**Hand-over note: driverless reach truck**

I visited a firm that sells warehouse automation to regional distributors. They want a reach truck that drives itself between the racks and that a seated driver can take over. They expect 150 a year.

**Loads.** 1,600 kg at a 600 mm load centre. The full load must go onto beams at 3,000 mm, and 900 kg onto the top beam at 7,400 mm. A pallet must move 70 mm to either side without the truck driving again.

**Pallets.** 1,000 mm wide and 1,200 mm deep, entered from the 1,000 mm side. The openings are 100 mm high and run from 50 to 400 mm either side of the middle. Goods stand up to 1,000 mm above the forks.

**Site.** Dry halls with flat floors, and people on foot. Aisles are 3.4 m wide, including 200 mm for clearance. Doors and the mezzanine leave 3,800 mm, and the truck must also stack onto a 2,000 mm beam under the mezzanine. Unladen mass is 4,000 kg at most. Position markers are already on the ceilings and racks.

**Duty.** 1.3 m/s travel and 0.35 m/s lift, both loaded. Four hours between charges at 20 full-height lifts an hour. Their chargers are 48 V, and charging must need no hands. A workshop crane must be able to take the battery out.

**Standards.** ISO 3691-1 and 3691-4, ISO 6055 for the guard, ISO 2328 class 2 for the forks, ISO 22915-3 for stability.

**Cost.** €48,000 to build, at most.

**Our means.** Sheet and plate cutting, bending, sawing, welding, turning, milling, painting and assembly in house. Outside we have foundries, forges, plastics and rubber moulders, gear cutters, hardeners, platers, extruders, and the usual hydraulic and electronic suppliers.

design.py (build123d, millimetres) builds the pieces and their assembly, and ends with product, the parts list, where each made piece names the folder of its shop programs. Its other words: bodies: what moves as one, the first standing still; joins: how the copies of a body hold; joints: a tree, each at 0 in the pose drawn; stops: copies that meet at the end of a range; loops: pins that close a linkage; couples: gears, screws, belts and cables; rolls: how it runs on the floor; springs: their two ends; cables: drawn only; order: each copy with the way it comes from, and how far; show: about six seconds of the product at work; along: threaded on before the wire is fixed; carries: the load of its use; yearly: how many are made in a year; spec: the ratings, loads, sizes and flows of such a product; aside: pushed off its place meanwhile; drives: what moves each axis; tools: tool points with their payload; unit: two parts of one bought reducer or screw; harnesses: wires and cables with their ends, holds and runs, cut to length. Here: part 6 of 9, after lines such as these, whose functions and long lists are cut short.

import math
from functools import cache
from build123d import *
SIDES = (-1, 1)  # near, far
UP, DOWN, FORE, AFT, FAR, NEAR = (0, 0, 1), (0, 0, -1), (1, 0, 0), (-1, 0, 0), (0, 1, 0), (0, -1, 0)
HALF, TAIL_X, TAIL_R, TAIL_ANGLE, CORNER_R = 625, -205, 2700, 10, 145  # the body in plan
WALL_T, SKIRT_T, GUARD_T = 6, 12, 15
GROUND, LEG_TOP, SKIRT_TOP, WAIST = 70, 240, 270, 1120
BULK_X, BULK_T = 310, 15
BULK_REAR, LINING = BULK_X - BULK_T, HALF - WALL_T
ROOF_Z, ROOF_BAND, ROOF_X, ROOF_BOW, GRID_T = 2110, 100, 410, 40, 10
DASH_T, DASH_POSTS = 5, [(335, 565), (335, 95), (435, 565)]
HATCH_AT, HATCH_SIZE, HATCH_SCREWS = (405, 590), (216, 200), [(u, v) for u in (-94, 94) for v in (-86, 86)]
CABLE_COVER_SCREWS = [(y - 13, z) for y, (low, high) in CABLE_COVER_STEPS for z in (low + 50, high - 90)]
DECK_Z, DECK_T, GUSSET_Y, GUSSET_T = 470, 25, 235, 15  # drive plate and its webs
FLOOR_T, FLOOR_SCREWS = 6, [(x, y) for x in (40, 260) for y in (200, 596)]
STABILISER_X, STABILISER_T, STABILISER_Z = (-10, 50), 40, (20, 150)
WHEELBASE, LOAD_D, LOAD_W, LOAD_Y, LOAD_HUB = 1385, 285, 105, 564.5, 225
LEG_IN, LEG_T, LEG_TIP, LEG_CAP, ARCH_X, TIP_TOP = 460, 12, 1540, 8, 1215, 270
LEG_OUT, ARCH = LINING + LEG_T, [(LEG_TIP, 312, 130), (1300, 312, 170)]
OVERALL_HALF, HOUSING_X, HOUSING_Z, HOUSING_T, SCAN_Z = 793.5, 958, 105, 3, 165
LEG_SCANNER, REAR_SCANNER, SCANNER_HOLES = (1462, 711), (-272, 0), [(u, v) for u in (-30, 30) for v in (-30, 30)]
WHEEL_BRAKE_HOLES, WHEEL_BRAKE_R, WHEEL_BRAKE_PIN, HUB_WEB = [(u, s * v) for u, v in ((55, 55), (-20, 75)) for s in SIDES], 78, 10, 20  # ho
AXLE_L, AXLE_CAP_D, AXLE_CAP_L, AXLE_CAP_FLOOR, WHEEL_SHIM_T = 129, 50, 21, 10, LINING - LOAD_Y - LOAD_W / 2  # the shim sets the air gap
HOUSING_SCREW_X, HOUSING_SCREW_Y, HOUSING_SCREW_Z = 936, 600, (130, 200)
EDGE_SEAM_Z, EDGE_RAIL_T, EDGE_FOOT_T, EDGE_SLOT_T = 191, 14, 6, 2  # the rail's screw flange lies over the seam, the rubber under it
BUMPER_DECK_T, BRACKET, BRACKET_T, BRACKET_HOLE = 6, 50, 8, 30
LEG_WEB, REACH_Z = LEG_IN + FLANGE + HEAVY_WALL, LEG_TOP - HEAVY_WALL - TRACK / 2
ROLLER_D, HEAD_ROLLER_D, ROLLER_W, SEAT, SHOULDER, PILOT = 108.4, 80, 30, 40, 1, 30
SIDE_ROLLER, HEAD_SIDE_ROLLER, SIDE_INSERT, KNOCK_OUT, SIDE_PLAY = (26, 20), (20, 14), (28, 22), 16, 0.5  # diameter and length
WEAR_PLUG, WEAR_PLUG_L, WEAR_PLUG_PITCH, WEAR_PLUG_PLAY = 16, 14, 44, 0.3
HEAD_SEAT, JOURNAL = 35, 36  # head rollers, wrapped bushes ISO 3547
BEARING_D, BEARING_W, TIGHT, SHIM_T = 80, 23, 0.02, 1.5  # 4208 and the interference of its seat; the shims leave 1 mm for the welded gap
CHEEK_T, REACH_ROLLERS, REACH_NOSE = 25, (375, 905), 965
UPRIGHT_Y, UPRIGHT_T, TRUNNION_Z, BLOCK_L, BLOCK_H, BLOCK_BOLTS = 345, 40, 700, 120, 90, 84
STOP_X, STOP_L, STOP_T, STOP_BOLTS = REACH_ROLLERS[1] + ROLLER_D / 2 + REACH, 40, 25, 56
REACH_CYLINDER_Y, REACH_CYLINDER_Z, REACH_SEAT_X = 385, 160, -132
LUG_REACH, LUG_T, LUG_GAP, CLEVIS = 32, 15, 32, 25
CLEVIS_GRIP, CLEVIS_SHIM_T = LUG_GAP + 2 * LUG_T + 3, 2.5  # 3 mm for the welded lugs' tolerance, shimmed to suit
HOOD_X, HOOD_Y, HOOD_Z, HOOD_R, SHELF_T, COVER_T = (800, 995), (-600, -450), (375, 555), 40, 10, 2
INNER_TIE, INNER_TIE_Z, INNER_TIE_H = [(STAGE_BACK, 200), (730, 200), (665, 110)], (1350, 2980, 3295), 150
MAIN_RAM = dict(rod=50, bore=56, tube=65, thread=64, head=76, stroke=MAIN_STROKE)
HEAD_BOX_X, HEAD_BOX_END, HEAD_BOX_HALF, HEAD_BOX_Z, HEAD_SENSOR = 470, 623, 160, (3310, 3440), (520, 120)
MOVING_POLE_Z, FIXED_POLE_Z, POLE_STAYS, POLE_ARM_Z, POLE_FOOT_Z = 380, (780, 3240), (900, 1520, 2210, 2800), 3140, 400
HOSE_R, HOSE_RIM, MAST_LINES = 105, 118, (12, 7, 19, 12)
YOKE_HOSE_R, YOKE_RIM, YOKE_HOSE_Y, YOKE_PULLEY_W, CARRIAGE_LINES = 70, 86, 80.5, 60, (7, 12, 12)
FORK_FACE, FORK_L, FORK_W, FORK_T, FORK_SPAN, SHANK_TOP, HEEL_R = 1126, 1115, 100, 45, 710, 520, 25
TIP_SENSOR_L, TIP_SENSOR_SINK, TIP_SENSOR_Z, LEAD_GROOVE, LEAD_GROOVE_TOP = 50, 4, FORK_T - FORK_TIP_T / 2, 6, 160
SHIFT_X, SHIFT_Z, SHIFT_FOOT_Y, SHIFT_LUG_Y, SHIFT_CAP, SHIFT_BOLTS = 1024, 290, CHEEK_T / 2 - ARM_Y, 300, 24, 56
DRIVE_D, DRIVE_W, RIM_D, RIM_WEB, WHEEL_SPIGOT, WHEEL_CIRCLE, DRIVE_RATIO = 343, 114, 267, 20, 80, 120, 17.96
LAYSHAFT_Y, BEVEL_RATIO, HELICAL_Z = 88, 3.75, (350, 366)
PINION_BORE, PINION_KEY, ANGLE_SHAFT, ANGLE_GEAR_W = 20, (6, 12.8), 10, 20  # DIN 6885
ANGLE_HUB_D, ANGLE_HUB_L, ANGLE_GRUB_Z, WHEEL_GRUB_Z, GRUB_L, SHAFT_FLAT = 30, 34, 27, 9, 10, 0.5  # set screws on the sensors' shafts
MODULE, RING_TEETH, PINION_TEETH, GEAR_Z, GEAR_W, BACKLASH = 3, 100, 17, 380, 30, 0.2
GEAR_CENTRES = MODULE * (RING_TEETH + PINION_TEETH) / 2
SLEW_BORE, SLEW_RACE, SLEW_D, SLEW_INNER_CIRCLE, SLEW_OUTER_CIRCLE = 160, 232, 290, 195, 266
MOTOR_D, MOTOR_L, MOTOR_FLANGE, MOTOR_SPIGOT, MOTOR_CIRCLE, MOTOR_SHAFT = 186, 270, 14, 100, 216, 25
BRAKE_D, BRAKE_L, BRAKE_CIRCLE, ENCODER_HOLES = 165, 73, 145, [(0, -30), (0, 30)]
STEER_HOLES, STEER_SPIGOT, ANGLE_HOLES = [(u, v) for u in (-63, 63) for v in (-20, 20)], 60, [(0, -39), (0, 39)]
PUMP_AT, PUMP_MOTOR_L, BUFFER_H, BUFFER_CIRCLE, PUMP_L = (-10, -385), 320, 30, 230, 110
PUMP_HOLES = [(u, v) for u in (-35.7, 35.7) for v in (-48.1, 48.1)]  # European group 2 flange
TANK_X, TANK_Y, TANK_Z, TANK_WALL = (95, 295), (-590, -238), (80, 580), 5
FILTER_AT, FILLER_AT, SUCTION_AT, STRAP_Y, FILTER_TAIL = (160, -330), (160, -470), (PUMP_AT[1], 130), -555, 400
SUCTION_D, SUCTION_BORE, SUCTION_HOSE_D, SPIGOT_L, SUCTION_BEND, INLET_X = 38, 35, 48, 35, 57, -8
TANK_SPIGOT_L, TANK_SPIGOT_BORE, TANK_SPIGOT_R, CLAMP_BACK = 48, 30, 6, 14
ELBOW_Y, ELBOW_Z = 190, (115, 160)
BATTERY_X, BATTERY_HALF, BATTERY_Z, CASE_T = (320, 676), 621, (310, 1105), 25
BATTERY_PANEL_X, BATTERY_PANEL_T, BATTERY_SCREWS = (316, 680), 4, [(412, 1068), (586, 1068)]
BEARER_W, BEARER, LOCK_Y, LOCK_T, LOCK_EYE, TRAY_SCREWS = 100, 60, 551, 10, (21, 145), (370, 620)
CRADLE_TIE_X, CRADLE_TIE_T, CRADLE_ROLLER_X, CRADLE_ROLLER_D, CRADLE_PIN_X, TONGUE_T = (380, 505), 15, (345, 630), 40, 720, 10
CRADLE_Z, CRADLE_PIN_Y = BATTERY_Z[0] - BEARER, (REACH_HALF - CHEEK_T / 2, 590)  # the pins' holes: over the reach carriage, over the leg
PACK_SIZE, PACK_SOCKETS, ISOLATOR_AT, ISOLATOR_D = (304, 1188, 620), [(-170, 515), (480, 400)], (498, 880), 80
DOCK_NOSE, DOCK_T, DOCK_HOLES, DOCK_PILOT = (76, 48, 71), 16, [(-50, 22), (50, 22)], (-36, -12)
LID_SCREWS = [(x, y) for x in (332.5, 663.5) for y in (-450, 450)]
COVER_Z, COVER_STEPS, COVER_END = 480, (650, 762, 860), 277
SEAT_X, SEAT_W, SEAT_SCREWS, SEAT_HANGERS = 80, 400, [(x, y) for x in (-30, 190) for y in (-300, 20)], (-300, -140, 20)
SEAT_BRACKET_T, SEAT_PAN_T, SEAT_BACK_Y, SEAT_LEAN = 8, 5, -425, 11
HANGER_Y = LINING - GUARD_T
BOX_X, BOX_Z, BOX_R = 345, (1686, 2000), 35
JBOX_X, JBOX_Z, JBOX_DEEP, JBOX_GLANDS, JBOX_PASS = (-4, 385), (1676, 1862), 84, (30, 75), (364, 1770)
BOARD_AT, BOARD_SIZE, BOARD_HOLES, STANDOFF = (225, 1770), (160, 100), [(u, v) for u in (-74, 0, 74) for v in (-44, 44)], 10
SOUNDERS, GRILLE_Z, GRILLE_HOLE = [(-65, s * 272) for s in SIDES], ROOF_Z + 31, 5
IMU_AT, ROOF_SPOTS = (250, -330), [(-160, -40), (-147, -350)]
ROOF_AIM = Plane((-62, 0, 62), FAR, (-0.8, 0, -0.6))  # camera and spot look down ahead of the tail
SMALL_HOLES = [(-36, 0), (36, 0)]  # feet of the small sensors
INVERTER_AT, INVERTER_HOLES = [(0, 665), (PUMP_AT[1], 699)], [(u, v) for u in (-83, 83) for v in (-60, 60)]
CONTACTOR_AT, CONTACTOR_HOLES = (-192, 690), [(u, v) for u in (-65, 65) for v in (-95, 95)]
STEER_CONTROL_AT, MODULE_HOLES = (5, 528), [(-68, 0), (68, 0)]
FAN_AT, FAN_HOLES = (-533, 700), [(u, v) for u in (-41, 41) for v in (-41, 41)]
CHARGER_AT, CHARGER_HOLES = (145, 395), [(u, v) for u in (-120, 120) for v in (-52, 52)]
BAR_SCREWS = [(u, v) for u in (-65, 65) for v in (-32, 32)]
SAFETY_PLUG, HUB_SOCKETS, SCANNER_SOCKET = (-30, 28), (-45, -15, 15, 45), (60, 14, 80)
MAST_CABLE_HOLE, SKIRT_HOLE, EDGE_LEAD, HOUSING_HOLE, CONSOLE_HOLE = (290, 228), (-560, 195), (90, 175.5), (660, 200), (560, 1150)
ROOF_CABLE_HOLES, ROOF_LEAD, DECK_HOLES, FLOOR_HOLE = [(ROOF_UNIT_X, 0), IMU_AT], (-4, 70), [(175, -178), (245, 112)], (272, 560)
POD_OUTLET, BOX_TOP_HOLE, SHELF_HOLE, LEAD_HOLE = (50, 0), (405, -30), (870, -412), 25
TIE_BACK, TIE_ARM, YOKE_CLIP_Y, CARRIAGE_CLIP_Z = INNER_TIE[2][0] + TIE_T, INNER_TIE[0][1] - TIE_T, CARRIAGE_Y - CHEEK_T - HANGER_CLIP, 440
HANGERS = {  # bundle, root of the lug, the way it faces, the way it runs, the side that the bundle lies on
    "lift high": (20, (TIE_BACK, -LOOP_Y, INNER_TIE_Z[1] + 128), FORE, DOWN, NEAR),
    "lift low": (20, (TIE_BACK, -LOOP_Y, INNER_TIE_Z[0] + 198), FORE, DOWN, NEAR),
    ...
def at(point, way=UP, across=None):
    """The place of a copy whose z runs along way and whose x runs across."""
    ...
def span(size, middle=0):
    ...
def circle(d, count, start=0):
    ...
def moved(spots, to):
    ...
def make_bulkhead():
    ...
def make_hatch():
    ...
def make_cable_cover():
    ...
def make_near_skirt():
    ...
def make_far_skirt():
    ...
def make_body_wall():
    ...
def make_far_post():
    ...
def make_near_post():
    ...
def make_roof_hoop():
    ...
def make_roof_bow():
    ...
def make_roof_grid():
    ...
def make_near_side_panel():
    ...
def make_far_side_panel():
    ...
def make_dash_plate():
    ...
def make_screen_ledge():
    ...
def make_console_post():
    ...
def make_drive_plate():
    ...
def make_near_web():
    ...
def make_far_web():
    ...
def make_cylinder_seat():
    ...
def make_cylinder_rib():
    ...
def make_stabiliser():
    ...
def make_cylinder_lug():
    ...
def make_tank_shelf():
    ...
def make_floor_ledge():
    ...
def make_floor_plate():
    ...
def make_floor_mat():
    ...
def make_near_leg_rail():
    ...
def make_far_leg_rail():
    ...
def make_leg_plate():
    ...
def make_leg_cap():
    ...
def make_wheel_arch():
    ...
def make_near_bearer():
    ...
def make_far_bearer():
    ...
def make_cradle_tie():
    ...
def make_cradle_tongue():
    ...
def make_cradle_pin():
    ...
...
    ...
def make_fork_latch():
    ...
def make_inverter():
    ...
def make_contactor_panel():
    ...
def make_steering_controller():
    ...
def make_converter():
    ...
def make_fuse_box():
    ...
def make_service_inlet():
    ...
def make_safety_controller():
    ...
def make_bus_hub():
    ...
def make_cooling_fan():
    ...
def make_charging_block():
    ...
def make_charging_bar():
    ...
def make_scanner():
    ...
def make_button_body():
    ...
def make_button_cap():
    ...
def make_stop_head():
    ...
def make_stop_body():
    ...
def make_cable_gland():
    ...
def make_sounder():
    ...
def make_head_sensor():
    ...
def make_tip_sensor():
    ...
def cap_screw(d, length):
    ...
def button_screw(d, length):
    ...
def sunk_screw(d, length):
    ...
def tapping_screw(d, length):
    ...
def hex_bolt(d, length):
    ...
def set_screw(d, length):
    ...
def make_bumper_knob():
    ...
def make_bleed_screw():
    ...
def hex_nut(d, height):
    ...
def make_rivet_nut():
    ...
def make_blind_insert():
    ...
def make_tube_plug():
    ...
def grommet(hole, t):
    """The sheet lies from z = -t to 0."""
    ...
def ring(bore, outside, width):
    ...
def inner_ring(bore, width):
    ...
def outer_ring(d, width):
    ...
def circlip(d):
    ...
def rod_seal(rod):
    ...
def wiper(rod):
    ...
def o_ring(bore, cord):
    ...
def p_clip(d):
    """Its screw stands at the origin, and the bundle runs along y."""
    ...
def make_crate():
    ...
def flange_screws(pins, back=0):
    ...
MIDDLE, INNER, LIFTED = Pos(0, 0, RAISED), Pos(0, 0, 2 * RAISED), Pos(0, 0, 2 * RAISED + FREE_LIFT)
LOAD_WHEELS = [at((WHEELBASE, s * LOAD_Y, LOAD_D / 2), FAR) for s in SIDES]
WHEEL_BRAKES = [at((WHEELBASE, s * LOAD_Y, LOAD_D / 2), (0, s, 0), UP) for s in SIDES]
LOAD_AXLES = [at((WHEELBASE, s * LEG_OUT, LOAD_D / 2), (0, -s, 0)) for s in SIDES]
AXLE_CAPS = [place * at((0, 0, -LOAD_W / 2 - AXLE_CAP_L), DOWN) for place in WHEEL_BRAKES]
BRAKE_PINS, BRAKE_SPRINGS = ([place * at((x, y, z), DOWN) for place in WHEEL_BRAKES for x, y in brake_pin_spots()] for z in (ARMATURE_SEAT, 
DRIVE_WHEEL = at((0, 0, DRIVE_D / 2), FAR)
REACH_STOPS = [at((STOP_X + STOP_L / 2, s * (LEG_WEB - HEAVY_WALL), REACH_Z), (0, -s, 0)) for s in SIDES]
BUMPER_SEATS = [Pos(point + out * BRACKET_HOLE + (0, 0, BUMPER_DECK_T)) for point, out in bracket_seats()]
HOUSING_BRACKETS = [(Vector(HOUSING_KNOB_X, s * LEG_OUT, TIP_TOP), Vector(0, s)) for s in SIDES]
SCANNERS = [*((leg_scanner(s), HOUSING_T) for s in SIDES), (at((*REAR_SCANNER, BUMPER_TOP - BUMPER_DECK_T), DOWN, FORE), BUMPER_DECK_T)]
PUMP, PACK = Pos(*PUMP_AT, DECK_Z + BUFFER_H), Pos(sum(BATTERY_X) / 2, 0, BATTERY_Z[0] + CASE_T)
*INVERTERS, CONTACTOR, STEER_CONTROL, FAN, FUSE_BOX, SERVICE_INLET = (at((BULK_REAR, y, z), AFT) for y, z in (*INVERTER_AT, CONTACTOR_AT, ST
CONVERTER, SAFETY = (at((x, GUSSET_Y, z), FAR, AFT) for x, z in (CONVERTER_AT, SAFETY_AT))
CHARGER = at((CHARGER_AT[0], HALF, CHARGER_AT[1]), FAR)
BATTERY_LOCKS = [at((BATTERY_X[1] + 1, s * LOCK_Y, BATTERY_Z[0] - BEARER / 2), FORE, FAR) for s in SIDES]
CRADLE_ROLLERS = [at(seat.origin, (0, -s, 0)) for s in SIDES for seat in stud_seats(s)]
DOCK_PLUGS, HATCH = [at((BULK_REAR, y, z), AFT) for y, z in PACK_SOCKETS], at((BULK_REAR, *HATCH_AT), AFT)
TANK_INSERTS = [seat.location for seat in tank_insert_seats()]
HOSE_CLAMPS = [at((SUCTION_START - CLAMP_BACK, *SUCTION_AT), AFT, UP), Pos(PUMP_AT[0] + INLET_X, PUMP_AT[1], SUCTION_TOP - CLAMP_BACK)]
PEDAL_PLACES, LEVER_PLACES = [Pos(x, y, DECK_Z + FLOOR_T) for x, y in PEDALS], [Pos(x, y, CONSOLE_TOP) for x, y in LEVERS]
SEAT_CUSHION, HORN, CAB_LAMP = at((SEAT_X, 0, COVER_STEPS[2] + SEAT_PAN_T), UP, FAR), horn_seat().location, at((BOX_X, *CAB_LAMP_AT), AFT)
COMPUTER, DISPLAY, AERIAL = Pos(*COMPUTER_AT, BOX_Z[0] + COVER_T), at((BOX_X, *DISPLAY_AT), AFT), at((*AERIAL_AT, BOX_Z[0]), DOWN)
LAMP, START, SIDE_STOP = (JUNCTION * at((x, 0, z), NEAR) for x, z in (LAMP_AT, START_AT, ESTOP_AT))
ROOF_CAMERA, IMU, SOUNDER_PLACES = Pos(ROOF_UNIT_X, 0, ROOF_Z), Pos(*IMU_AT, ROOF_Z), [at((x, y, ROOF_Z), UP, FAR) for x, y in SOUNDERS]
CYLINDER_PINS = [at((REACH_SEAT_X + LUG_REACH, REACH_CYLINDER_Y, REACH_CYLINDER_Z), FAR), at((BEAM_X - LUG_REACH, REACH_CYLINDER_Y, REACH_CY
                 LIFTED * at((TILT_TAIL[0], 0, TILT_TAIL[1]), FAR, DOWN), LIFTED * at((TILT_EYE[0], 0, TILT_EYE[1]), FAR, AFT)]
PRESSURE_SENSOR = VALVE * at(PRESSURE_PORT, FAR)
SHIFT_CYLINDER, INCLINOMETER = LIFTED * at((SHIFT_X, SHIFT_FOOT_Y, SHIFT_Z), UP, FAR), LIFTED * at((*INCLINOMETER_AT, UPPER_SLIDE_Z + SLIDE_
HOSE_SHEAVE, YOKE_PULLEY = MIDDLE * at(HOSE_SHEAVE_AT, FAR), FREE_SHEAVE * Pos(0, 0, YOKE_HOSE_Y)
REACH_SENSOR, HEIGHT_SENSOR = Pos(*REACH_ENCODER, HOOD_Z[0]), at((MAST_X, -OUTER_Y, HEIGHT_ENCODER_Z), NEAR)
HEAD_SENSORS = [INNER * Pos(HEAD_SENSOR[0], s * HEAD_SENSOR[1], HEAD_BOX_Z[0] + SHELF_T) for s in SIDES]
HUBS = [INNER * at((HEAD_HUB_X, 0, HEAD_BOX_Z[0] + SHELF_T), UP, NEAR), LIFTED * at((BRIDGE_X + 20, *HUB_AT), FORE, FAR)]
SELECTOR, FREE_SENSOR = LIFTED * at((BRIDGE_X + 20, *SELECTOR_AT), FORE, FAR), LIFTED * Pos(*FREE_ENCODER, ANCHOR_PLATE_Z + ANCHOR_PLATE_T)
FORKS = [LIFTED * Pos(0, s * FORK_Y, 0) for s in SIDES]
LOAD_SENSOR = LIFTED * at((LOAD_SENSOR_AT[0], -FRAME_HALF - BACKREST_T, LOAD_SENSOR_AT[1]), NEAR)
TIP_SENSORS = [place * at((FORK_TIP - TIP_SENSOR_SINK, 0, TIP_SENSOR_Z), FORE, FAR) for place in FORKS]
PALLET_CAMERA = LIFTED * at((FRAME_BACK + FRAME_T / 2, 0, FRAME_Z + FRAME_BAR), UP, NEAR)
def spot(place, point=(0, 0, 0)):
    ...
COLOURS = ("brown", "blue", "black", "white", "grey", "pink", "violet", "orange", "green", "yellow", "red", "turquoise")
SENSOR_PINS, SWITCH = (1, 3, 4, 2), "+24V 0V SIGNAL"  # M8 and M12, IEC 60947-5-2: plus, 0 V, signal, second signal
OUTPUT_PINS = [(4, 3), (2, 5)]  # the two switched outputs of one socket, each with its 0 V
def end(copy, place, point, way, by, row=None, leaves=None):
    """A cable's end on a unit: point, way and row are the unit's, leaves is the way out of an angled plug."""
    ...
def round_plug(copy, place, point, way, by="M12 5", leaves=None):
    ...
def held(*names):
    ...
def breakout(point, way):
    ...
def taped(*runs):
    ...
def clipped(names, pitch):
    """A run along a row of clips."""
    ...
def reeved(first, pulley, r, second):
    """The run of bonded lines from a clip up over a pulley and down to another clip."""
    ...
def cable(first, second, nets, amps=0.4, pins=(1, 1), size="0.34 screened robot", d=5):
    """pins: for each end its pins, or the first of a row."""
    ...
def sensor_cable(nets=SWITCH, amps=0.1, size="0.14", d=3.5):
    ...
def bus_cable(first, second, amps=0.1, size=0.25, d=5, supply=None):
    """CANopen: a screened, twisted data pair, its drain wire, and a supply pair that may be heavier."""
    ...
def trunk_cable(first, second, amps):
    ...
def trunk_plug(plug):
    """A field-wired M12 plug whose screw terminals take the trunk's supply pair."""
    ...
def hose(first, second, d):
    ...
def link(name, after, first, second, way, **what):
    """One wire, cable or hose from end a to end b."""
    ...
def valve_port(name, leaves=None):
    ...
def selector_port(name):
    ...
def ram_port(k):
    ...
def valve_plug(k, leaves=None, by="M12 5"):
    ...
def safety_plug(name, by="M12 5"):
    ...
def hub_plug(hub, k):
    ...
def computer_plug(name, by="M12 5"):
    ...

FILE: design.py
def box_harness():
    gap = [JBOX_PASS[0], -HANGER_Y, JBOX_PASS[1]]
    return {
        "name": "Computer box", "after": "Junction box screw-2",
        "ends": {**{name: {"board": "Interface board-1", "ref": ref} for name, ref in (("supply out", "J3"), ("bus out", "J4"), ("panel", "J5"))},
                 "supply": computer_plug("supply", "M12 power 4"), "bus": computer_plug("bus", "M12 8"), "lamp": end("Signal lamp-1", LAMP, (0, 0, -36), DOWN, "JST PH 2"),
                 "start": end("Push button body-2", START, (0, 0, -44), DOWN, "JST XH 2"), "stop": end("Stop body-2", SIDE_STOP, (0, 0, -44), DOWN, "JST PH 4")},
        "holds": {"gap": breakout(gap, FAR)},
        "runs": [["supply out", 65, "gap"], ["bus out", 65, "gap"], ["panel", 55, "gap"], ["gap", 200, "supply"], ["gap", 225, "bus"], ["gap", 265, "lamp"], ["gap", 185, "start"], ["gap", 170, "stop"]],
        "wires": [[net, f"panel.{k + 1}", pin, f"AWG24 {colour}", 0.1] for k, (net, pin, colour) in enumerate(zip(
            "+24F LAMP- +24F BUTTON STOP2 TEST2 STOP1 TEST1".split(), "lamp.1 lamp.2 start.1 start.2 stop.1 stop.2 stop.3 stop.4".split(), COLOURS))],
        "cables": [cable("supply out", "supply", "+24F 0V", 4, (1, SENSOR_PINS), size="0.75", d=5), cable("bus out", "bus", "START LAMP CANL CANH", pins=(1, (6, 7, 5, 4)), size="0.25 twisted pair", d=4.5)]}


def roof_harness():
    lamps = {"obstacle camera": "Obstacle camera-1", "spot lamp": "Spot lamp-1"}
    units = ("roof camera", "inertial unit", "obstacle camera", "spot lamp")
    plugs, sounders = {name: "M12 8" if "camera" in name else "M12 5" for name in (*units, "sounders")}, ("near sounder", "far sounder")
    return {
        "name": "Roof", "after": "Roof bracket screw-2",
        "ends": {**{f"{name} in": computer_plug(name, by) for name, by in plugs.items()},
                 **{name: round_plug(f"Sounder-{k + 1}", SOUNDER_PLACES[k], (0, 0, 0), DOWN, "M8 3", FORE) for k, name in enumerate(sounders)},
                 "roof camera": round_plug("Roof camera-1", ROOF_CAMERA, (0, 0, 0), DOWN, "M12 8", FORE), "inertial unit": round_plug("Inertial unit-1", IMU, (0, 0, 0), DOWN, leaves=FAR),
                 **{name: round_plug(copy, Pos(*seat, ROOF_Z) * ROOF_AIM.location, (10, 0, 0), DOWN, plugs[name], FAR) for (name, copy), seat in zip(lamps.items(), ROOF_SPOTS)}},
        "holds": {**held("roof"), "box": breakout((*BOX_TOP_HOLE, 1900), DOWN)},
        "runs": [*([name, length, [100, y / 2 - 50, 2070], "roof"] for name, length, (_, y) in zip(sounders, (430, 545), SOUNDERS)), ["box", 185, "sounders in"],
                 ["roof camera", 330, "roof"], ["inertial unit", 310, [215, -150, 2080], "roof"],
                 *([name, length, [x, y, ROOF_Z - 5], [x + 80, y, ROOF_Z - 45], "roof"] for name, length, (x, y) in zip(lamps, (610, 670), moved(ROOF_SPOTS, ROOF_LEAD))),
                 *taped(["roof", 265, [*BOX_TOP_HOLE, BOX_Z[1]], "box"]), *(["box", length, f"{name} in"] for name, length in zip(units, (175, 180, 210, 210)))],
        "cables": [*(cable(f"{name} in", name, "+24V 0V TX+ TX- RX+ RX-", size="0.25 twisted pair") for name in units if "camera" in name),
                   bus_cable("inertial unit in", "inertial unit"), cable("spot lamp in", "spot lamp", "+24V 0V", pins=(OUTPUT_PINS[0], SENSOR_PINS), size="0.25"),
                   *(cable("sounders in", name, "+SOUND 0V", pins=(OUTPUT_PINS[k], SENSOR_PINS), size="0.25", d=4.5) for k, name in enumerate(sounders))]}


def reach_harness():
    """Two loops across the reach stroke: the bus with the sensors' supply, and the solenoids' supply, each with its own return."""
    hole = [BULK_REAR, *MAST_CABLE_HOLE]
    return {
        "name": "Reach bus", "after": "Reach stop-1",
        "ends": {"bus in": trunk_plug(safety_plug("mast")), "bus": trunk_plug(valve_plug(0, NEAR)),
                 "valves in": {**safety_plug("valves", "M12 power 4"), "fitted_in_place": True}, "valves": valve_plug(5, NEAR, "M12 power 4")},
        "holds": {**held("reach loop"), "pair": breakout((170, 345, 245), FORE)},
        "runs": [["bus in", 255, "pair"], ["valves in", 255, "pair"], ["pair", 255, hole, "reach loop"],
                 ["reach loop", 1015, [490, -300, 245], "bus"], ["reach loop", 1060, [500, -318, 245], "valves"]],
        "cables": [trunk_cable("bus in", "bus", 3.5), cable("valves in", "valves", "+VALVES 0V", 3.5, (SENSOR_PINS, SENSOR_PINS), "1.0 robot", 6)]}

def mast_harness():
    """Up the fixed pole, over the hose sheave to the foot of the moving pole, up this, over the mast's head, down the inner stage, and over the yoke's pulley to the fork carriage."""
    risers, poles = [f"riser {k}" for k in range(5)], [f"pole {k}" for k in range(6)]
    notch = [spot(INNER, (INNER_TIE[2][0] - 20, s * 98, HEAD_BOX_Z[0])) for s in SIDES]
    over = spot(INNER, (660, 260, HEAD_BOX_Z[0] + 115))
    return {
        "name": "Mast", "after": "Ram stud-1",
        "ends": {"lift": valve_port("free ram", FAR), "A": valve_port("carriage A"), "B": valve_port("carriage B", FAR), "bus": trunk_plug(valve_plug(3)), "ram": ram_port(1),
                 "head in": trunk_plug(hub_plug(0, 1)), "head out": trunk_plug(hub_plug(0, 2)), "carriage": trunk_plug(hub_plug(1, 3)),
                 "selector A": selector_port("A"), "selector B": selector_port("B")},
        "holds": held("far upright", *risers, "pole arm", "pole foot", *poles, *HANGERS, "bridge 0", "bridge 1"),
        "runs": [*([name, length, [x, 220, 262], [x + 45, 350, 270], "far upright"] for name, length, x in (("lift", 428, 620), ("A", 432, 647), ("B", 440, 593), ("bus", 455, 605))),
                 {"via": ["far upright", 650, *clipped(risers, 487), 412, "pole arm"], "cover": "ties"},
                 reeved("pole arm", HOSE_SHEAVE, HOSE_R, "pole foot"),
                 {"via": ["pole foot", 410, spot(INNER, (752, 513, POLE_FOOT_Z - 95)), *clipped(poles, 547)], "cover": "ties"},
                 [poles[-1], 1055, over, spot(INNER, (640, 0, HEAD_BOX_Z[0] + 115)), notch[0], "lift high", 1560, "lift low", 1202, "ram"], [poles[-1], 795, over, notch[1], "down high"],
                 [poles[-1], 605, over, "head in"], ["head out", 435, notch[1], "down high"],
                 {"via": ["down high", 1531, "down low", 205, spot(INNER, (720, 122, INNER_TIE_Z[0] + 150)), "yoke fixed"], "cover": "ties"},
                 reeved("yoke fixed", YOKE_PULLEY, YOKE_HOSE_R, "yoke moving"),
                 {"via": ["yoke moving", 180, spot(LIFTED, (870, 40, CARRIAGE_CLIP_Z - 60)), "bridge 0", 250, "bridge 1"], "cover": "ties"},
                 *(["bridge 1", length, spot(LIFTED, (930, y, z)), name] for name, length, y, z in (("selector A", 425, 40, 745), ("selector B", 335, 60, 735), ("carriage", 250, 45, 790)))],
        "cables": [hose("lift", "ram", 19), hose("A", "selector A", 12), hose("B", "selector B", 12), trunk_cable("bus", "head in", 2), trunk_cable("head out", "carriage", 2)]}


def sensor_leads():
    yield link("Steering motor", "Steering motor screw-4", end("Steering controller-1", STEER_CONTROL, (73, 24, 30), FORE, "Deutsch 8", leaves=AFT),
               end("Steering motor-1", Pos(0, -GEAR_CENTRES, DECK_Z), (66, 0, 150), FORE, "Deutsch 8"), [215], cables=[cable("a", "b", "U V W HALL1 HALL2 HALL3 SENSOR+ SENSOR-", 9, size="1.5 flex", d=10)])
    for k, name in enumerate(("brake pedal", "drive pedal", "dead-man pedal")):
        yield link(name.capitalize(), "@floor", safety_plug(name), round_plug(f"Pedal base-{k + 1}", PEDAL_PLACES[k], (0, 0, 0), DOWN), [(245, 370, 195)[k]], cables=[sensor_cable("+24V 0V HALL1 HALL2", size="0.34 screened robot", d=5)])
    yield link("Display", "Sheet screw-11", computer_plug("display"), round_plug("Display-1", DISPLAY, (30, 0, -30), DOWN), [310], cables=[bus_cable("a", "b", 0.4)])
    yield link("Pressure sensor", "Reach stop-1", valve_plug(4), end("Pressure sensor-1", PRESSURE_SENSOR, (0, 0, 45), UP, "lead"), [115], cables=[bus_cable("a", "b", size=0.14, d=4)])
    yield link("Aerial", "Panel nut-7", computer_plug("aerial", "SMA"), round_plug("Aerial-1", AERIAL, (0, 0, -16), DOWN, "SMA"), [175], cables=[{"kind": "coax RG316", "d": 2.5, "from": "a", "to": "b"}])
    yield link("Cab lamp", "Sheet screw-5", computer_plug("cab lamp"), round_plug("Cab lamp-1", CAB_LAMP, (0, 0, 0), DOWN, "M8 3"), [255], cables=[sensor_cable("+24V 0V", 0.15, "0.25")])
    yield link("Load sensor", "Load sensor screw-2", round_plug("Pallet camera-1", PALLET_CAMERA, (48, 0, 55), FORE, "M8 3"), round_plug("Load sensor-1", LOAD_SENSOR, (0, 0, 0), DOWN, "M8 3"),
               [695, spot(LIFTED, (1095, -160, 380)), spot(LIFTED, (1085, -200, 560)), spot(LIFTED, (1045, -290, 715))], cables=[sensor_cable()])
    yield {"name": "Mast encoders", "after": "Ram stud-1",
           "ends": {"reach in": valve_plug(1, NEAR), "height in": valve_plug(2, NEAR),
                    "reach": {**round_plug("Reach encoder-1", REACH_SENSOR, (0, 45, 27), DOWN), "after": "Sensor screw-4"},
                    "height": round_plug("Height encoder-1", HEIGHT_SENSOR, (60, -100, 30), NEAR)},
           "holds": {**held("near upright", "near rail"), "pair": breakout((630, -130, 235), NEAR)},
           "runs": [["reach in", 145, "pair"], ["height in", 140, "pair"], *taped(["pair", 420, [650, -330, 275], "near upright"]), ["near upright", 175, "reach"],
                    ["near upright", 775, [*SHELF_HOLE, HOOD_Z[0]], [900, -405, 760], "near rail", 262, "height"]],
           "cables": [bus_cable("reach in", "reach"), bus_cable("height in", "height")]}
    yield link("Selector coil", "Clevis circlip-4", hub_plug(1, 1), round_plug("Selector valve-1", SELECTOR, (-75, 18, 30), FAR), [305, spot(LIFTED, (985, -55, 775))], cables=[cable("a", "b", "+24V 0V", 0.85, 2 * OUTPUT_PINS[:1], size="0.34", d=4.5)])
    yield link("Carriage encoder", "@fork carriage", hub_plug(1, 0), round_plug("Carriage encoder-1", FREE_SENSOR, (0, 20, 80), UP), [190, spot(LIFTED, (930, -90, 770)), "bridge lead", 165],
               cables=[bus_cable("a", "b")])
    yield link("Pallet camera", "Clevis circlip-4", hub_plug(1, 2), round_plug("Pallet camera-1", PALLET_CAMERA, (0, -12, 61), NEAR),
               [690, spot(LIFTED, (990, -50, 780)), spot(LIFTED, (1015, -30, 560)), spot(LIFTED, (975, -15, 340))], cables=[bus_cable("a", "b", 0.4, 0.14, 4.5)])
    shift, tilt = (round_plug("Bus hub-2", HUBS[1], (x, 0, 30), UP, leaves=DOWN) for x in HUB_SOCKETS[:2])
    yield link("Shift sensor", "Clevis circlip-4", shift, {**round_plug("Shift barrel-1", SHIFT_CYLINDER, (SHIFT_CAP / 2, 31, 0), FAR, leaves=UP), "after": "Shift barrel screw-2"},
               [395], cables=[bus_cable("a", "b")])
    yield link("Inclinometer", "Clevis circlip-4", tilt, round_plug("Inclinometer-1", INCLINOMETER, (0, 0, 26), UP), [185], cables=[bus_cable("a", "b")])
    for k, (s, name) in enumerate(zip(SIDES, ("Near", "Far"))):
        yield link(f"{name} head sensor", "Module screw-10", hub_plug(0, 3 - 3 * k), round_plug(f"Head sensor-{k + 1}", HEAD_SENSORS[k], (28, 0, 50), FORE, "M8 3"), [110], cables=[sensor_cable()])
        lead = link(f"{name} fork tip", "Fork latch-2", round_plug("Pallet camera-1", PALLET_CAMERA, (-s * 48, 0, 30), (-s, 0, 0), "M8 3"),
                    end(f"Tip sensor-{k + 1}", TIP_SENSORS[k], (0, 0, -TIP_SENSOR_L), DOWN, "lead"), [], cables=[sensor_cable()])
        (x, high), (_, z, r), (knee, _), (nose, level), _ = lead_groove()
        seats = {"shank": (x, high - 50, DOWN), "heel": (x + r, z, FORE), "blade": (knee, z, FORE), "nose": (nose, level, FORE)}
        potted = {seat: {"by": "glue", "on": f"Fork-{k + 1}", **breakout(spot(FORKS[k], (u, -s * (FORK_W / 2 - LEAD_GROOVE + 2), v)), way)} for seat, (u, v, way) in seats.items()}
        lead["ends"]["a"]["fitted_in_place"] = True
        yield {**lead, "holds": potted, "runs": [["a", 225, "shank", 115, "heel", knee - x - r, "blade", nose - knee, "nose", 162, "b"]]}


if __name__ == "__main__":
    console_post = make_console_post()
    cap_5x60 = cap_screw(5, 60)
    wheel_shim = ring(SEAT + 0.1, 50, WHEEL_SHIM_T)
    axle_cap = make_axle_cap()
    sunk_12x30 = sunk_screw(12, 30)
    brake_pin = make_brake_pin()
    brake_spring = make_brake_spring()
    cylinder_rib = make_cylinder_rib()
    stabiliser = make_stabiliser()
    cylinder_lug = make_cylinder_lug()
    leg_plate = make_leg_plate()
    leg_cap = make_leg_cap()
    wheel_arch = make_wheel_arch()
    cradle_tie = make_cradle_tie()
    cradle_tongue = make_cradle_tongue()
    cradle_stud = make_cradle_stud()
    cradle_roller = ring(24.1, CRADLE_ROLLER_D, 20)
    cradle_pin = make_cradle_pin()
    bumper_bracket = make_bumper_bracket()
    reach_stop = make_reach_stop()
    sunk_12x45 = sunk_screw(12, 45)
    load_wheel_hub = make_load_wheel_hub()
    load_tyre = make_load_tyre()
    bearing_inner = inner_ring(SEAT, BEARING_W)
    bearing_outer = outer_ring(BEARING_D, BEARING_W)
    axle_spacer = make_axle_spacer()
    shim = ring(SEAT + 0.1, 50, SHIM_T)
    wheel_brake_magnet = make_wheel_brake_magnet()
    wheel_brake_disc = make_wheel_brake_disc()
    load_axle = make_load_axle()
    cap_8x20 = cap_screw(8, 20)
    housing_lid = make_housing_lid()
    button_6x10 = button_screw(6, 10)
    safety_scanner = make_scanner()
    button_5x12 = button_screw(5, 12)
    button_8x16 = button_screw(8, 16)
    cap_10x45 = cap_screw(10, 45)
    cap_10x60 = cap_screw(10, 60)
    hex_14x40 = hex_bolt(14, 40)
    cap_8x30 = cap_screw(8, 30)
    cap_8x90 = cap_screw(8, 90)
    cap_4x12 = cap_screw(4, 12)
    cap_6x25 = cap_screw(6, 25)
    cap_5x12 = cap_screw(5, 12)
    set_5x10 = set_screw(5, 10)
    set_6x16 = set_screw(6, 16)
    pump_buffer = make_pump_buffer()
    cap_8x12 = cap_screw(8, 12)
    blind_insert = make_blind_insert()
    cap_5x16 = cap_screw(5, 16)
    bulkhead_elbow = make_bulkhead_elbow()
    inverter = make_inverter()
    cap_6x16 = cap_screw(6, 16)
    cap_4x35 = cap_screw(4, 35)
    charging_bar = make_charging_bar()
    sunk_5x16 = sunk_screw(5, 16)
    button_6x12 = button_screw(6, 12)
    battery_end = make_battery_end()
    hose_clamp = make_hose_clamp()
    bumper_knob = make_bumper_knob()
    sounder = make_sounder()
    tap_4_2x19 = tapping_screw(4.2, 19)
    button_10x20 = button_screw(10, 20)
    tray_cheek = make_tray_cheek()
    battery_lock = make_battery_lock()
    cap_10x25 = cap_screw(10, 25)
    sunk_6x16 = sunk_screw(6, 16)
    pedal_base = make_pedal_base()
    pedal_treadle = make_pedal_treadle()
    button_8x20 = button_screw(8, 20)
    console_washer = ring(6.4, 12, 1.6)
    button_6x16 = button_screw(6, 16)
    lever_base = make_lever_base()
    lever_stick = make_lever_stick()
    button_5x16 = button_screw(5, 16)
    cap_8x16 = cap_screw(8, 16)
    tap_4_2x13 = tapping_screw(4.2, 13)
    stop_body = make_stop_body()
    stop_head = make_stop_head()
    button_body = make_button_body()
    button_cap = make_button_cap()
    button_5x8 = button_screw(5, 8)
    cable_gland = make_cable_gland()
    panel_nut = make_panel_nut()
    board_standoff = ring(3, 4.2, COVER_T + STANDOFF)
    cap_3x8 = cap_screw(3, 8)
    button_8x12 = button_screw(8, 12)
    clevis_pin = make_clevis_pin()
    clevis_shim = ring(CLEVIS + 0.1, 35, CLEVIS_SHIM_T)
    clevis_circlip = circlip(CLEVIS)
    reach_cheek = make_reach_cheek()
    reach_upright = make_reach_upright()
    reach_web = make_reach_web()
    roller_pin = make_roller_pin()
    roller = outer_ring(ROLLER_D, ROLLER_W)
    web_roller = side_roller(SIDE_ROLLER)
    seat_circlip = circlip(SEAT)
    wear_plug = set_screw(WEAR_PLUG, WEAR_PLUG_L)
    side_insert = make_side_insert()
    head_side_roller = side_roller(HEAD_SIDE_ROLLER)
    head_roller_inner_ring = inner_ring(HEAD_SEAT, ROLLER_W)
    head_roller = outer_ring(HEAD_ROLLER_D, ROLLER_W)
    hood_end = make_hood_end()
    cap_8x140 = cap_screw(8, 140)
    mast_block = make_mast_block()
    mast_bush = ring(JOURNAL, SEAT + 0.08, UPRIGHT_T)
    hex_16x120 = hex_bolt(16, 120)
    cap_12x45 = cap_screw(12, 45)
    trunnion = make_trunnion()
    collar_rib = make_collar_rib()
    pole_stay = make_pole_stay()
    loop_hanger = make_loop_hanger()
    outer_head_pin = make_outer_head_pin()
    cap_8x25 = cap_screw(8, 25)
    cap_5x20 = cap_screw(5, 20)
    main_ram_base = make_main_ram_base()
    main_ram_tube = make_main_ram_tube()
    main_ram_sleeve = make_main_ram_sleeve()
    main_gland = make_main_gland()
    main_rod_seal = rod_seal(MAIN_RAM["rod"])
    main_wiper = wiper(MAIN_RAM["rod"])
    main_gland_o_ring = o_ring(60, 2.5)
    bleed_screw = make_bleed_screw()
    main_plunger = make_main_plunger()
    main_guide = make_main_guide()
    cap_16x70 = cap_screw(16, 70)
    cap_12x40 = cap_screw(12, 40)
    ram_elbow = make_ram_elbow()
    main_chain_anchor = make_main_anchor()
    chain_adjuster = make_chain_adjuster()
    free_chain_anchor = make_free_anchor()
    anchor_nut = hex_nut(20, 18)
    track_bar = make_track_bar()
    ram_pad = make_ram_pad()
    sheave_stub = make_sheave_stub()
    middle_head_pin = make_middle_head_pin()
    main_sheave = make_main_sheave()
    pole_guide_washer = ring(8.4, 16, 1.6)
    guide_axle = make_guide_axle()
    guide_roller = make_guide_roller()
    inner_rail = make_inner_rail()
    carriage_stop = make_carriage_stop()
    inner_tie = make_inner_tie()
    tube_plug = make_tube_plug()
    head_sensor = make_head_sensor()
    bus_hub = make_bus_hub()
    yoke_cheek = make_yoke_cheek()
    carriage_cheek = make_carriage_cheek()
    tilt_pin = make_tilt_pin()
    tilt_washer = ring(JOURNAL + 0.2, 62, 2.5)
    cap_6x70 = cap_screw(6, 70)
    tilt_arm = make_tilt_arm()
    tilt_bush = ring(JOURNAL + 0.05, SEAT + 0.08, CHEEK_T)
    wear_strip = make_wear_strip()
    sunk_5x12 = sunk_screw(5, 12)
    shift_hook = make_shift_hook()
    cap_16x80 = cap_screw(16, 80)
    backrest_slat = make_backrest_slat()
    hex_10x25 = hex_bolt(10, 25)
    fork = make_fork()
    fork_latch = make_fork_latch()
    tip_sensor = make_tip_sensor()
    crate = make_crate()
    clip_6 = p_clip(6)
    clip_10 = p_clip(10)
    clip_13 = p_clip(13)
    clip_17 = p_clip(17)
    clip_20 = p_clip(20)
    clip_24 = p_clip(24)
    clip_31 = p_clip(31)
    clip_32 = p_clip(32)
    clip_50 = p_clip(50)
    button_6x8 = button_screw(6, 8)
    rivet_nut = make_rivet_nut()
    button_6x20 = button_screw(6, 20)
    housing_grommet = grommet(LEAD_HOLE, HOUSING_T)
    roof_grommet = grommet(LEAD_HOLE, GRID_T)
    assembly = Compound(children=[
        Location() * make_bulkhead(),  # Bulkhead-1
        Location() * make_near_skirt(),  # Near skirt-1
        Location() * make_far_skirt(),  # Far skirt-1
        Location() * make_body_wall(),  # Body wall-1
        Location() * make_near_post(),  # Near post-1
        Location() * make_far_post(),  # Far post-1
        Location() * make_roof_hoop(),  # Roof hoop-1
        Location() * make_roof_bow(),  # Roof bow-1
        Location() * make_roof_grid(),  # Roof grid-1
        Pos(0, WALL_T / 2 - LINING, 0) * make_near_side_panel(),  # Near side panel-1
        Pos(0, LINING - WALL_T / 2, 0) * make_far_side_panel(),  # Far side panel-1
        Location() * make_dash_plate(),  # Dash plate-1
        Location() * make_screen_ledge(),  # Screen ledge-1
        *[Pos(x, y, WAIST + DASH_T) * console_post for x, y in DASH_POSTS],  # Console post
        Location() * make_drive_plate(),  # Drive plate-1
        Pos(0, GUSSET_T / 2 - GUSSET_Y, 0) * make_near_web(),  # Near web-1
        Pos(0, GUSSET_Y - GUSSET_T / 2, 0) * make_far_web(),  # Far web-1
        Location() * make_cylinder_seat(),  # Cylinder seat-1
        *[Pos(0, 0, z - GUSSET_T / 2) * cylinder_rib for z in span(90 + GUSSET_T, REACH_CYLINDER_Z)],  # Cylinder rib
        *[Pos(0, s * (LINING - SKIRT_T - STABILISER_T / 2), 0) * stabiliser for s in SIDES],  # Stabiliser
        *[pin * Pos(0, 0, s * (LUG_GAP + LUG_T) / 2) * cylinder_lug for pin in CYLINDER_PINS for s in SIDES],  # Cylinder lug
        Location() * make_tank_shelf(),  # Tank shelf-1
        Location() * make_floor_ledge(),  # Floor ledge-1
        at((0, -LEG_WEB, REACH_Z), FORE, DOWN) * make_near_leg_rail(),  # Near leg rail-1
        at((0, LEG_WEB, REACH_Z), FORE, UP) * make_far_leg_rail(),  # Far leg rail-1
        *[Pos(0, s * (LINING + LEG_T / 2), 0) * leg_plate for s in SIDES],  # Leg plate
        *[at((0, 0, LEG_TOP + LEG_CAP / 2), (0, 0, s)) * leg_cap for s in SIDES],  # Leg cap
        *[Pos(0, s * LOAD_Y, 0) * wheel_arch for s in SIDES],  # Wheel arch
        Location() * make_near_bearer(),  # Near bearer-1
        Location() * make_far_bearer(),  # Far bearer-1
        *[Pos(x, 0, 0) * cradle_tie for x in CRADLE_TIE_X],  # Cradle tie
        *[at((0, 0, CRADLE_Z + TONGUE_T / 2), (0, 0, s)) * cradle_tongue for s in SIDES],  # Cradle tongue
        *[place * cradle_stud for place in CRADLE_ROLLERS],  # Cradle stud
        *[place * Pos(0, 0, 0.8) * cradle_roller for place in CRADLE_ROLLERS],  # Cradle roller
        *[Pos(CRADLE_PIN_X, s * CRADLE_PIN_Y[1], CRADLE_Z + TONGUE_T) * cradle_pin for s in SIDES],  # Cradle pin
        *[at(point, tuple(out.cross(Vector(DOWN))), tuple(out)) * bumper_bracket for point, out in bracket_seats() + HOUSING_BRACKETS],  # Bumper bracket
        *[stop * reach_stop for stop in REACH_STOPS],  # Reach stop
        *[stop * Pos(0, y, STOP_T) * sunk_12x45 for stop in REACH_STOPS for y in span(STOP_BOLTS)],  # Reach stop screw
        *[wheel * load_wheel_hub for wheel in WHEEL_BRAKES],  # Load wheel hub
        *[wheel * load_tyre for wheel in LOAD_WHEELS],  # Load tyre
        *[wheel * at((0, 0, s * (LOAD_W / 2 - BEARING_W)), (0, 0, s)) * bearing_inner for wheel in LOAD_WHEELS for s in SIDES],  # Wheel bearing inner ring
        *[wheel * at((0, 0, s * (LOAD_W / 2 - BEARING_W)), (0, 0, s)) * bearing_outer for wheel in LOAD_WHEELS for s in SIDES],  # Wheel bearing outer ring
        *[wheel * axle_spacer for wheel in LOAD_WHEELS],  # Axle spacer
        *[wheel * Pos(0, 0, LOAD_W / 2) * wheel_shim for wheel in WHEEL_BRAKES],  # Wheel shim
        *[axle * load_axle for axle in LOAD_AXLES],  # Load axle
        *[place * cap_8x20 for place in flange_screws(LOAD_AXLES)],  # Axle screw
        *[place * axle_cap for place in AXLE_CAPS],  # Axle cap
        *[place * sunk_12x30 for place in AXLE_CAPS],  # Axle cap screw
        *[place * wheel_brake_magnet for place in WHEEL_BRAKES],  # Wheel brake magnet
        *[place * wheel_brake_disc for place in WHEEL_BRAKES],  # Wheel brake disc
        *[place * brake_pin for place in BRAKE_PINS],  # Brake pin
        *[place * brake_spring for place in BRAKE_SPRINGS],  # Brake spring
        *[place * Pos(x, y, LEG_OUT - LOAD_Y) * cap_8x25 for place in WHEEL_BRAKES for x, y in WHEEL_BRAKE_HOLES],  # Wheel brake screw
        Location() * make_near_leg_housing(),  # Near leg housing-1
        Location() * make_far_leg_housing(),  # Far leg housing-1
        *[at((0, 0, TIP_TOP + HOUSING_T / 2), (0, 0, s)) * housing_lid for s in SIDES],  # Housing lid
        *[at((HOUSING_SCREW_X, s * (LEG_OUT + HOUSING_T), z), (0, s, 0)) * button_6x10 for s in SIDES for z in HOUSING_SCREW_Z],  # Housing screw
        *[at((LEG_TIP + HOUSING_T, s * HOUSING_SCREW_Y, HOUSING_SCREW_Z[0]), FORE) * button_6x10 for s in SIDES],  # Housing screw
        *[place * safety_scanner for place, _ in SCANNERS],  # Safety scanner
        *[place * at((x, y, -t), DOWN) * button_5x12 for place, t in SCANNERS for x, y in SCANNER_HOLES],  # Scanner screw
        Location() * make_bumper_deck(),  # Bumper deck-1
        Location() * make_bumper_band(),  # Bumper band-1
        Location() * make_apron_strip(),  # Apron strip-1
        Location() * make_edge_rail(),  # Edge rail-1
        Location() * make_contact_edge(),  # Contact edge-1
        *[seat.offset(EDGE_FOOT_T).location * button_5x12 for seat, _ in edge_seats()],  # Trim screw
        *[BUMPER_SEATS[k] * button_8x16 for k in (0, 4, 8, 9, 1, 2, 5, 6)],  # Bumper screw
        *[BUMPER_SEATS[k] * bumper_knob for k in (3, 7)],  # Bumper knob
        *[Pos(point + out * BRACKET_HOLE + (0, 0, HOUSING_T)) * bumper_knob for point, out in HOUSING_BRACKETS],  # Bumper knob
        Pos(0, 0, GEAR_Z + GEAR_W) * make_slewing_outer_ring(),  # Slewing outer ring-1
        *[Pos(x, y, DECK_Z) * cap_10x45 for x, y in circle(SLEW_OUTER_CIRCLE, 8, 22.5)],  # Slewing ring screw
        Pos(0, 0, GEAR_Z + GEAR_W) * make_slewing_inner_ring(),  # Slewing inner ring-1
        Pos(0, 0, GEAR_Z) * make_ring_gear(),  # Ring gear-1
        *[Pos(x, y, GEAR_Z + GEAR_W + 20) * cap_10x60 for x, y in circle(SLEW_INNER_CIRCLE, 8, 22.5)],  # Turntable screw
        Location() * make_gearbox_case(),  # Gearbox case-1
        Pos(0, LAYSHAFT_Y, 0) * make_gearbox_layshaft(),  # Gearbox layshaft-1
        DRIVE_WHEEL * Pos(0, 0, RIM_WEB / 2) * make_gearbox_flange(),  # Gearbox flange-1
        DRIVE_WHEEL * make_drive_rim(),  # Drive rim-1
        DRIVE_WHEEL * make_drive_tyre(),  # Drive tyre-1
        *[DRIVE_WHEEL * at((x, y, -RIM_WEB / 2), DOWN) * hex_14x40 for x, y in circle(WHEEL_CIRCLE, 5)],  # Wheel bolt
        Location() * make_gearbox_input(),  # Gearbox input-1
        Pos(0, 0, DECK_Z) * make_drive_motor_rotor(),  # Drive motor rotor-1
        Pos(0, 0, DECK_Z + MOTOR_L) * make_brake_disc(),  # Brake disc-1
        Pos(0, 0, DECK_Z) * make_drive_motor_stator(),  # Drive motor stator-1
        Pos(0, 0, DECK_Z) * make_drive_motor_shield(),  # Drive motor shield-1
        *[Pos(x, y, DECK_Z + MOTOR_FLANGE) * cap_8x30 for x, y in circle(MOTOR_CIRCLE, 4, 45)],  # Drive motor screw
        Pos(0, 0, DECK_Z + MOTOR_L) * make_brake_body(),  # Brake body-1
        *[Pos(x, y, DECK_Z + MOTOR_L + BRAKE_L) * cap_8x90 for x, y in circle(BRAKE_CIRCLE, 3, 60)],  # Brake screw
        Pos(0, 0, DECK_Z + MOTOR_L + BRAKE_L) * make_drive_encoder(),  # Drive encoder-1
        *[Pos(x, y, DECK_Z + MOTOR_L + BRAKE_L + 4) * cap_4x12 for x, y in ENCODER_HOLES],  # Drive encoder screw
        Pos(0, -GEAR_CENTRES, DECK_Z) * make_steering_motor(),  # Steering motor-1

        *[Pos(x, y - GEAR_CENTRES, DECK_Z + 10) * cap_6x25 for x, y in STEER_HOLES],  # Steering motor screw
        Pos(GEAR_CENTRES, 0, DECK_Z) * make_steering_encoder(),  # Steering encoder-1
        *[Pos(x + GEAR_CENTRES, y, DECK_Z + 4) * cap_5x12 for x, y in ANGLE_HOLES],  # Sensor screw
        at((0, -GEAR_CENTRES, DECK_Z), UP, NEAR) * make_steering_shaft(),  # Steering shaft-1
        at((0, -GEAR_CENTRES, GEAR_Z), UP, NEAR) * make_steering_pinion(),  # Steering pinion-1
        at((0, -GEAR_CENTRES, GEAR_Z), DOWN) * circlip(20),  # Pinion circlip-1
        Pos(GEAR_CENTRES, 0, DECK_Z) * make_steering_encoder_shaft(),  # Steering encoder shaft-1
        Pos(GEAR_CENTRES, 0, GEAR_Z + 5) * make_encoder_pinion(),  # Encoder pinion-1
        at((GEAR_CENTRES + ANGLE_SHAFT / 2 - SHAFT_FLAT + GRUB_L, 0, GEAR_Z + 5 + ANGLE_GRUB_Z), FORE) * set_5x10,  # Pinion set screw-1
        *[Pos(x, y, DECK_Z) * pump_buffer for x, y in moved(circle(BUFFER_CIRCLE, 3, 60), PUMP_AT)],  # Pump buffer
        PUMP * make_pump_motor(),  # Pump motor-1
        PUMP * make_pump_motor_shield(),  # Pump motor shield-1
        PUMP * make_gear_pump(),  # Gear pump-1
        *[PUMP * at((x, y, -18), DOWN) * cap_8x30 for x, y in PUMP_HOLES],  # Gear pump screw
        PUMP * make_pump_motor_rotor(),  # Pump motor rotor-1
        *[PUMP * Pos(x, y, 12) * cap_8x20 for x, y in circle(BUFFER_CIRCLE, 3, 60)],  # Pump screw
        Location() * make_oil_tank(),  # Oil tank-1
        Pos(0, STRAP_Y, 0) * make_tank_strap(),  # Tank strap-1
        *[place * cap_8x12 for place in (Pos(TANK_X[0] - 24, STRAP_Y, TANK_Z[0] + COVER_T), at((BULK_REAR - COVER_T, STRAP_Y, TANK_Z[1] + 26), AFT))],  # Strap screw
        Pos(*FILTER_AT, TANK_Z[1]) * make_return_filter(),  # Return filter-1
        Pos(*FILLER_AT, TANK_Z[1]) * make_filler_cap(),  # Filler cap-1
        *[place * blind_insert for place in TANK_INSERTS],  # Tank insert
        *[place * Pos(0, 0, 6) * cap_5x16 for place in TANK_INSERTS],  # Tank screw
        tank_outlet().offset(TANK_SPIGOT_R + 2).location * ring(TANK_SPIGOT_BORE - 2, TANK_SPIGOT_BORE + 0.08, SPIGOT_L),  # Spigot sleeve-1
        Pos(0, SUCTION_AT[0], 0) * make_suction_hose(),  # Suction hose-1
        *[place * hose_clamp for place in HOSE_CLAMPS],  # Hose clamp
        *[at((BULK_X, ELBOW_Y, z), FORE) * bulkhead_elbow for z in ELBOW_Z],  # Bulkhead elbow
        *[place * inverter for place in INVERTERS],  # Inverter
        *[place * Pos(x, y, 12) * cap_6x25 for place in INVERTERS for x, y in INVERTER_HOLES],  # Inverter screw
        CONTACTOR * make_contactor_panel(),  # Contactor panel-1
        *[CONTACTOR * Pos(x, y, 12) * cap_6x25 for x, y in CONTACTOR_HOLES],  # Contactor screw
        STEER_CONTROL * make_steering_controller(),  # Steering controller-1
        CONVERTER * make_converter(),  # Converter-1
        FUSE_BOX * make_fuse_box(),  # Fuse box-1
        SAFETY * make_safety_controller(),  # Safety controller-1
        *[place * Pos(x, y, 6) * cap_6x16 for place in (STEER_CONTROL, CONVERTER, SAFETY, FUSE_BOX) for x, y in MODULE_HOLES],  # Module screw
        FAN * make_cooling_fan(),  # Cooling fan-1
        *[FAN * Pos(x, y, 25) * cap_4x35 for x, y in FAN_HOLES],  # Fan screw
        CHARGER * make_charging_block(),  # Charging block-1
        *[CHARGER * Pos(0, y, 56) * charging_bar for y in span(64)],  # Charging bar
        *[CHARGER * Pos(x, y, 62) * sunk_5x16 for x, y in BAR_SCREWS],  # Charging bar screw
        *[CHARGER * Pos(x, y, 6) * button_6x12 for x, y in CHARGER_HOLES],  # Charging block screw
        DOCK_PLUGS[0] * make_battery_plug(),  # Battery plug-1
        DOCK_PLUGS[1] * make_charging_plug(),  # Charging plug-1
        *[place * Pos(x, y, DOCK_T) * cap_6x25 for place in DOCK_PLUGS for x, y in DOCK_HOLES],  # Contactor screw
        HATCH * make_hatch(),  # Hatch-1
        *[HATCH * Pos(x, y, COVER_T) * button_5x12 for x, y in HATCH_SCREWS],  # Trim screw
        Location() * make_cable_cover(),  # Cable cover-1
        *[at((BULK_REAR - COVER_T, y, z), AFT) * button_5x12 for y, z in CABLE_COVER_SCREWS],  # Trim screw
        SERVICE_INLET * make_service_inlet(),  # Service inlet-1
        *[SERVICE_INLET * Pos(x, y, 4) * button_5x12 for x, y in SMALL_HOLES],  # Trim screw
        Location() * make_battery_floor(),  # Battery floor-1
        Location() * make_battery_back(),  # Battery back-1
        Location() * make_battery_front(),  # Battery front-1
        *[Pos(0, s * (BATTERY_HALF - CASE_T / 2), 0) * battery_end for s in SIDES],  # Battery end
        PACK * make_battery_pack(),  # Battery pack-1
        at((ISOLATOR_AT[0], PACK_SIZE[1] / 2 - 24, ISOLATOR_AT[1]), FAR) * make_isolator_knob(),  # Isolator knob-1
        Pos(0, 0, BATTERY_Z[1]) * make_battery_lid(),  # Battery lid-1
        *[Pos(x, y, BATTERY_Z[1] + 3) * button_8x16 for x, y in LID_SCREWS],  # Battery lid screw
        Pos(0, BATTERY_PANEL_T / 2 - HALF, 0) * make_near_battery_panel(),  # Near battery panel-1
        Pos(0, HALF - BATTERY_PANEL_T / 2, 0) * make_far_battery_panel(),  # Far battery panel-1
        *[at((x, s * HALF, z), (0, s, 0)) * button_10x20 for s in SIDES for x, z in BATTERY_SCREWS],  # Battery panel screw
        *[Pos(0, s * (HALF - BATTERY_PANEL_T / 2), 0) * tray_cheek for s in SIDES],  # Tray cheek
        *[at((x, s * HALF, BATTERY_Z[0] - BEARER / 2), (0, s, 0)) * button_8x16 for s in SIDES for x in TRAY_SCREWS],  # Tray screw
        *[place * battery_lock for place in BATTERY_LOCKS],  # Battery lock
        *[place * Pos(x, 0, LOCK_T) * cap_10x25 for place in BATTERY_LOCKS for x in span(30)],  # Battery lock screw
        Pos(0, 0, DECK_Z) * make_floor_plate(),  # Floor plate-1
        *[Pos(x, y, DECK_Z + FLOOR_T) * sunk_6x16 for x, y in FLOOR_SCREWS],  # Floor screw
        Pos(0, 0, DECK_Z + FLOOR_T) * make_floor_mat(),  # Floor mat-1
        *[place * pedal_base for place in PEDAL_PLACES],  # Pedal base
        *[place * pedal_treadle for place in PEDAL_PLACES],  # Pedal treadle
        *[place * Pos(x, y, 4) * button_5x12 for place in PEDAL_PLACES for x, y in SMALL_HOLES],  # Trim screw
        Location() * make_seat_bracket(),  # Seat bracket-1
        *[at((BULK_REAR - SEAT_BRACKET_T, y, COVER_STEPS[2] + 45), AFT) * button_10x20 for y in SEAT_HANGERS],  # Seat bracket screw
        Location() * make_motor_cover(),  # Motor cover-1
        Location() * make_seat_pan(),  # Seat pan-1
        *[Pos(x, y, COVER_STEPS[2] + SEAT_PAN_T) * button_8x20 for x, y in SEAT_SCREWS],  # Seat screw
        SEAT_CUSHION * make_seat_cushion(),  # Seat cushion-1
        Pos(SEAT_X, SEAT_BACK_Y, COVER_STEPS[2]) * Rot(SEAT_LEAN, 0, 0) * at((0, SEAT_PAN_T, 0), FAR, UP) * make_back_cushion(),  # Back cushion-1
        Location() * make_console(),  # Console-1
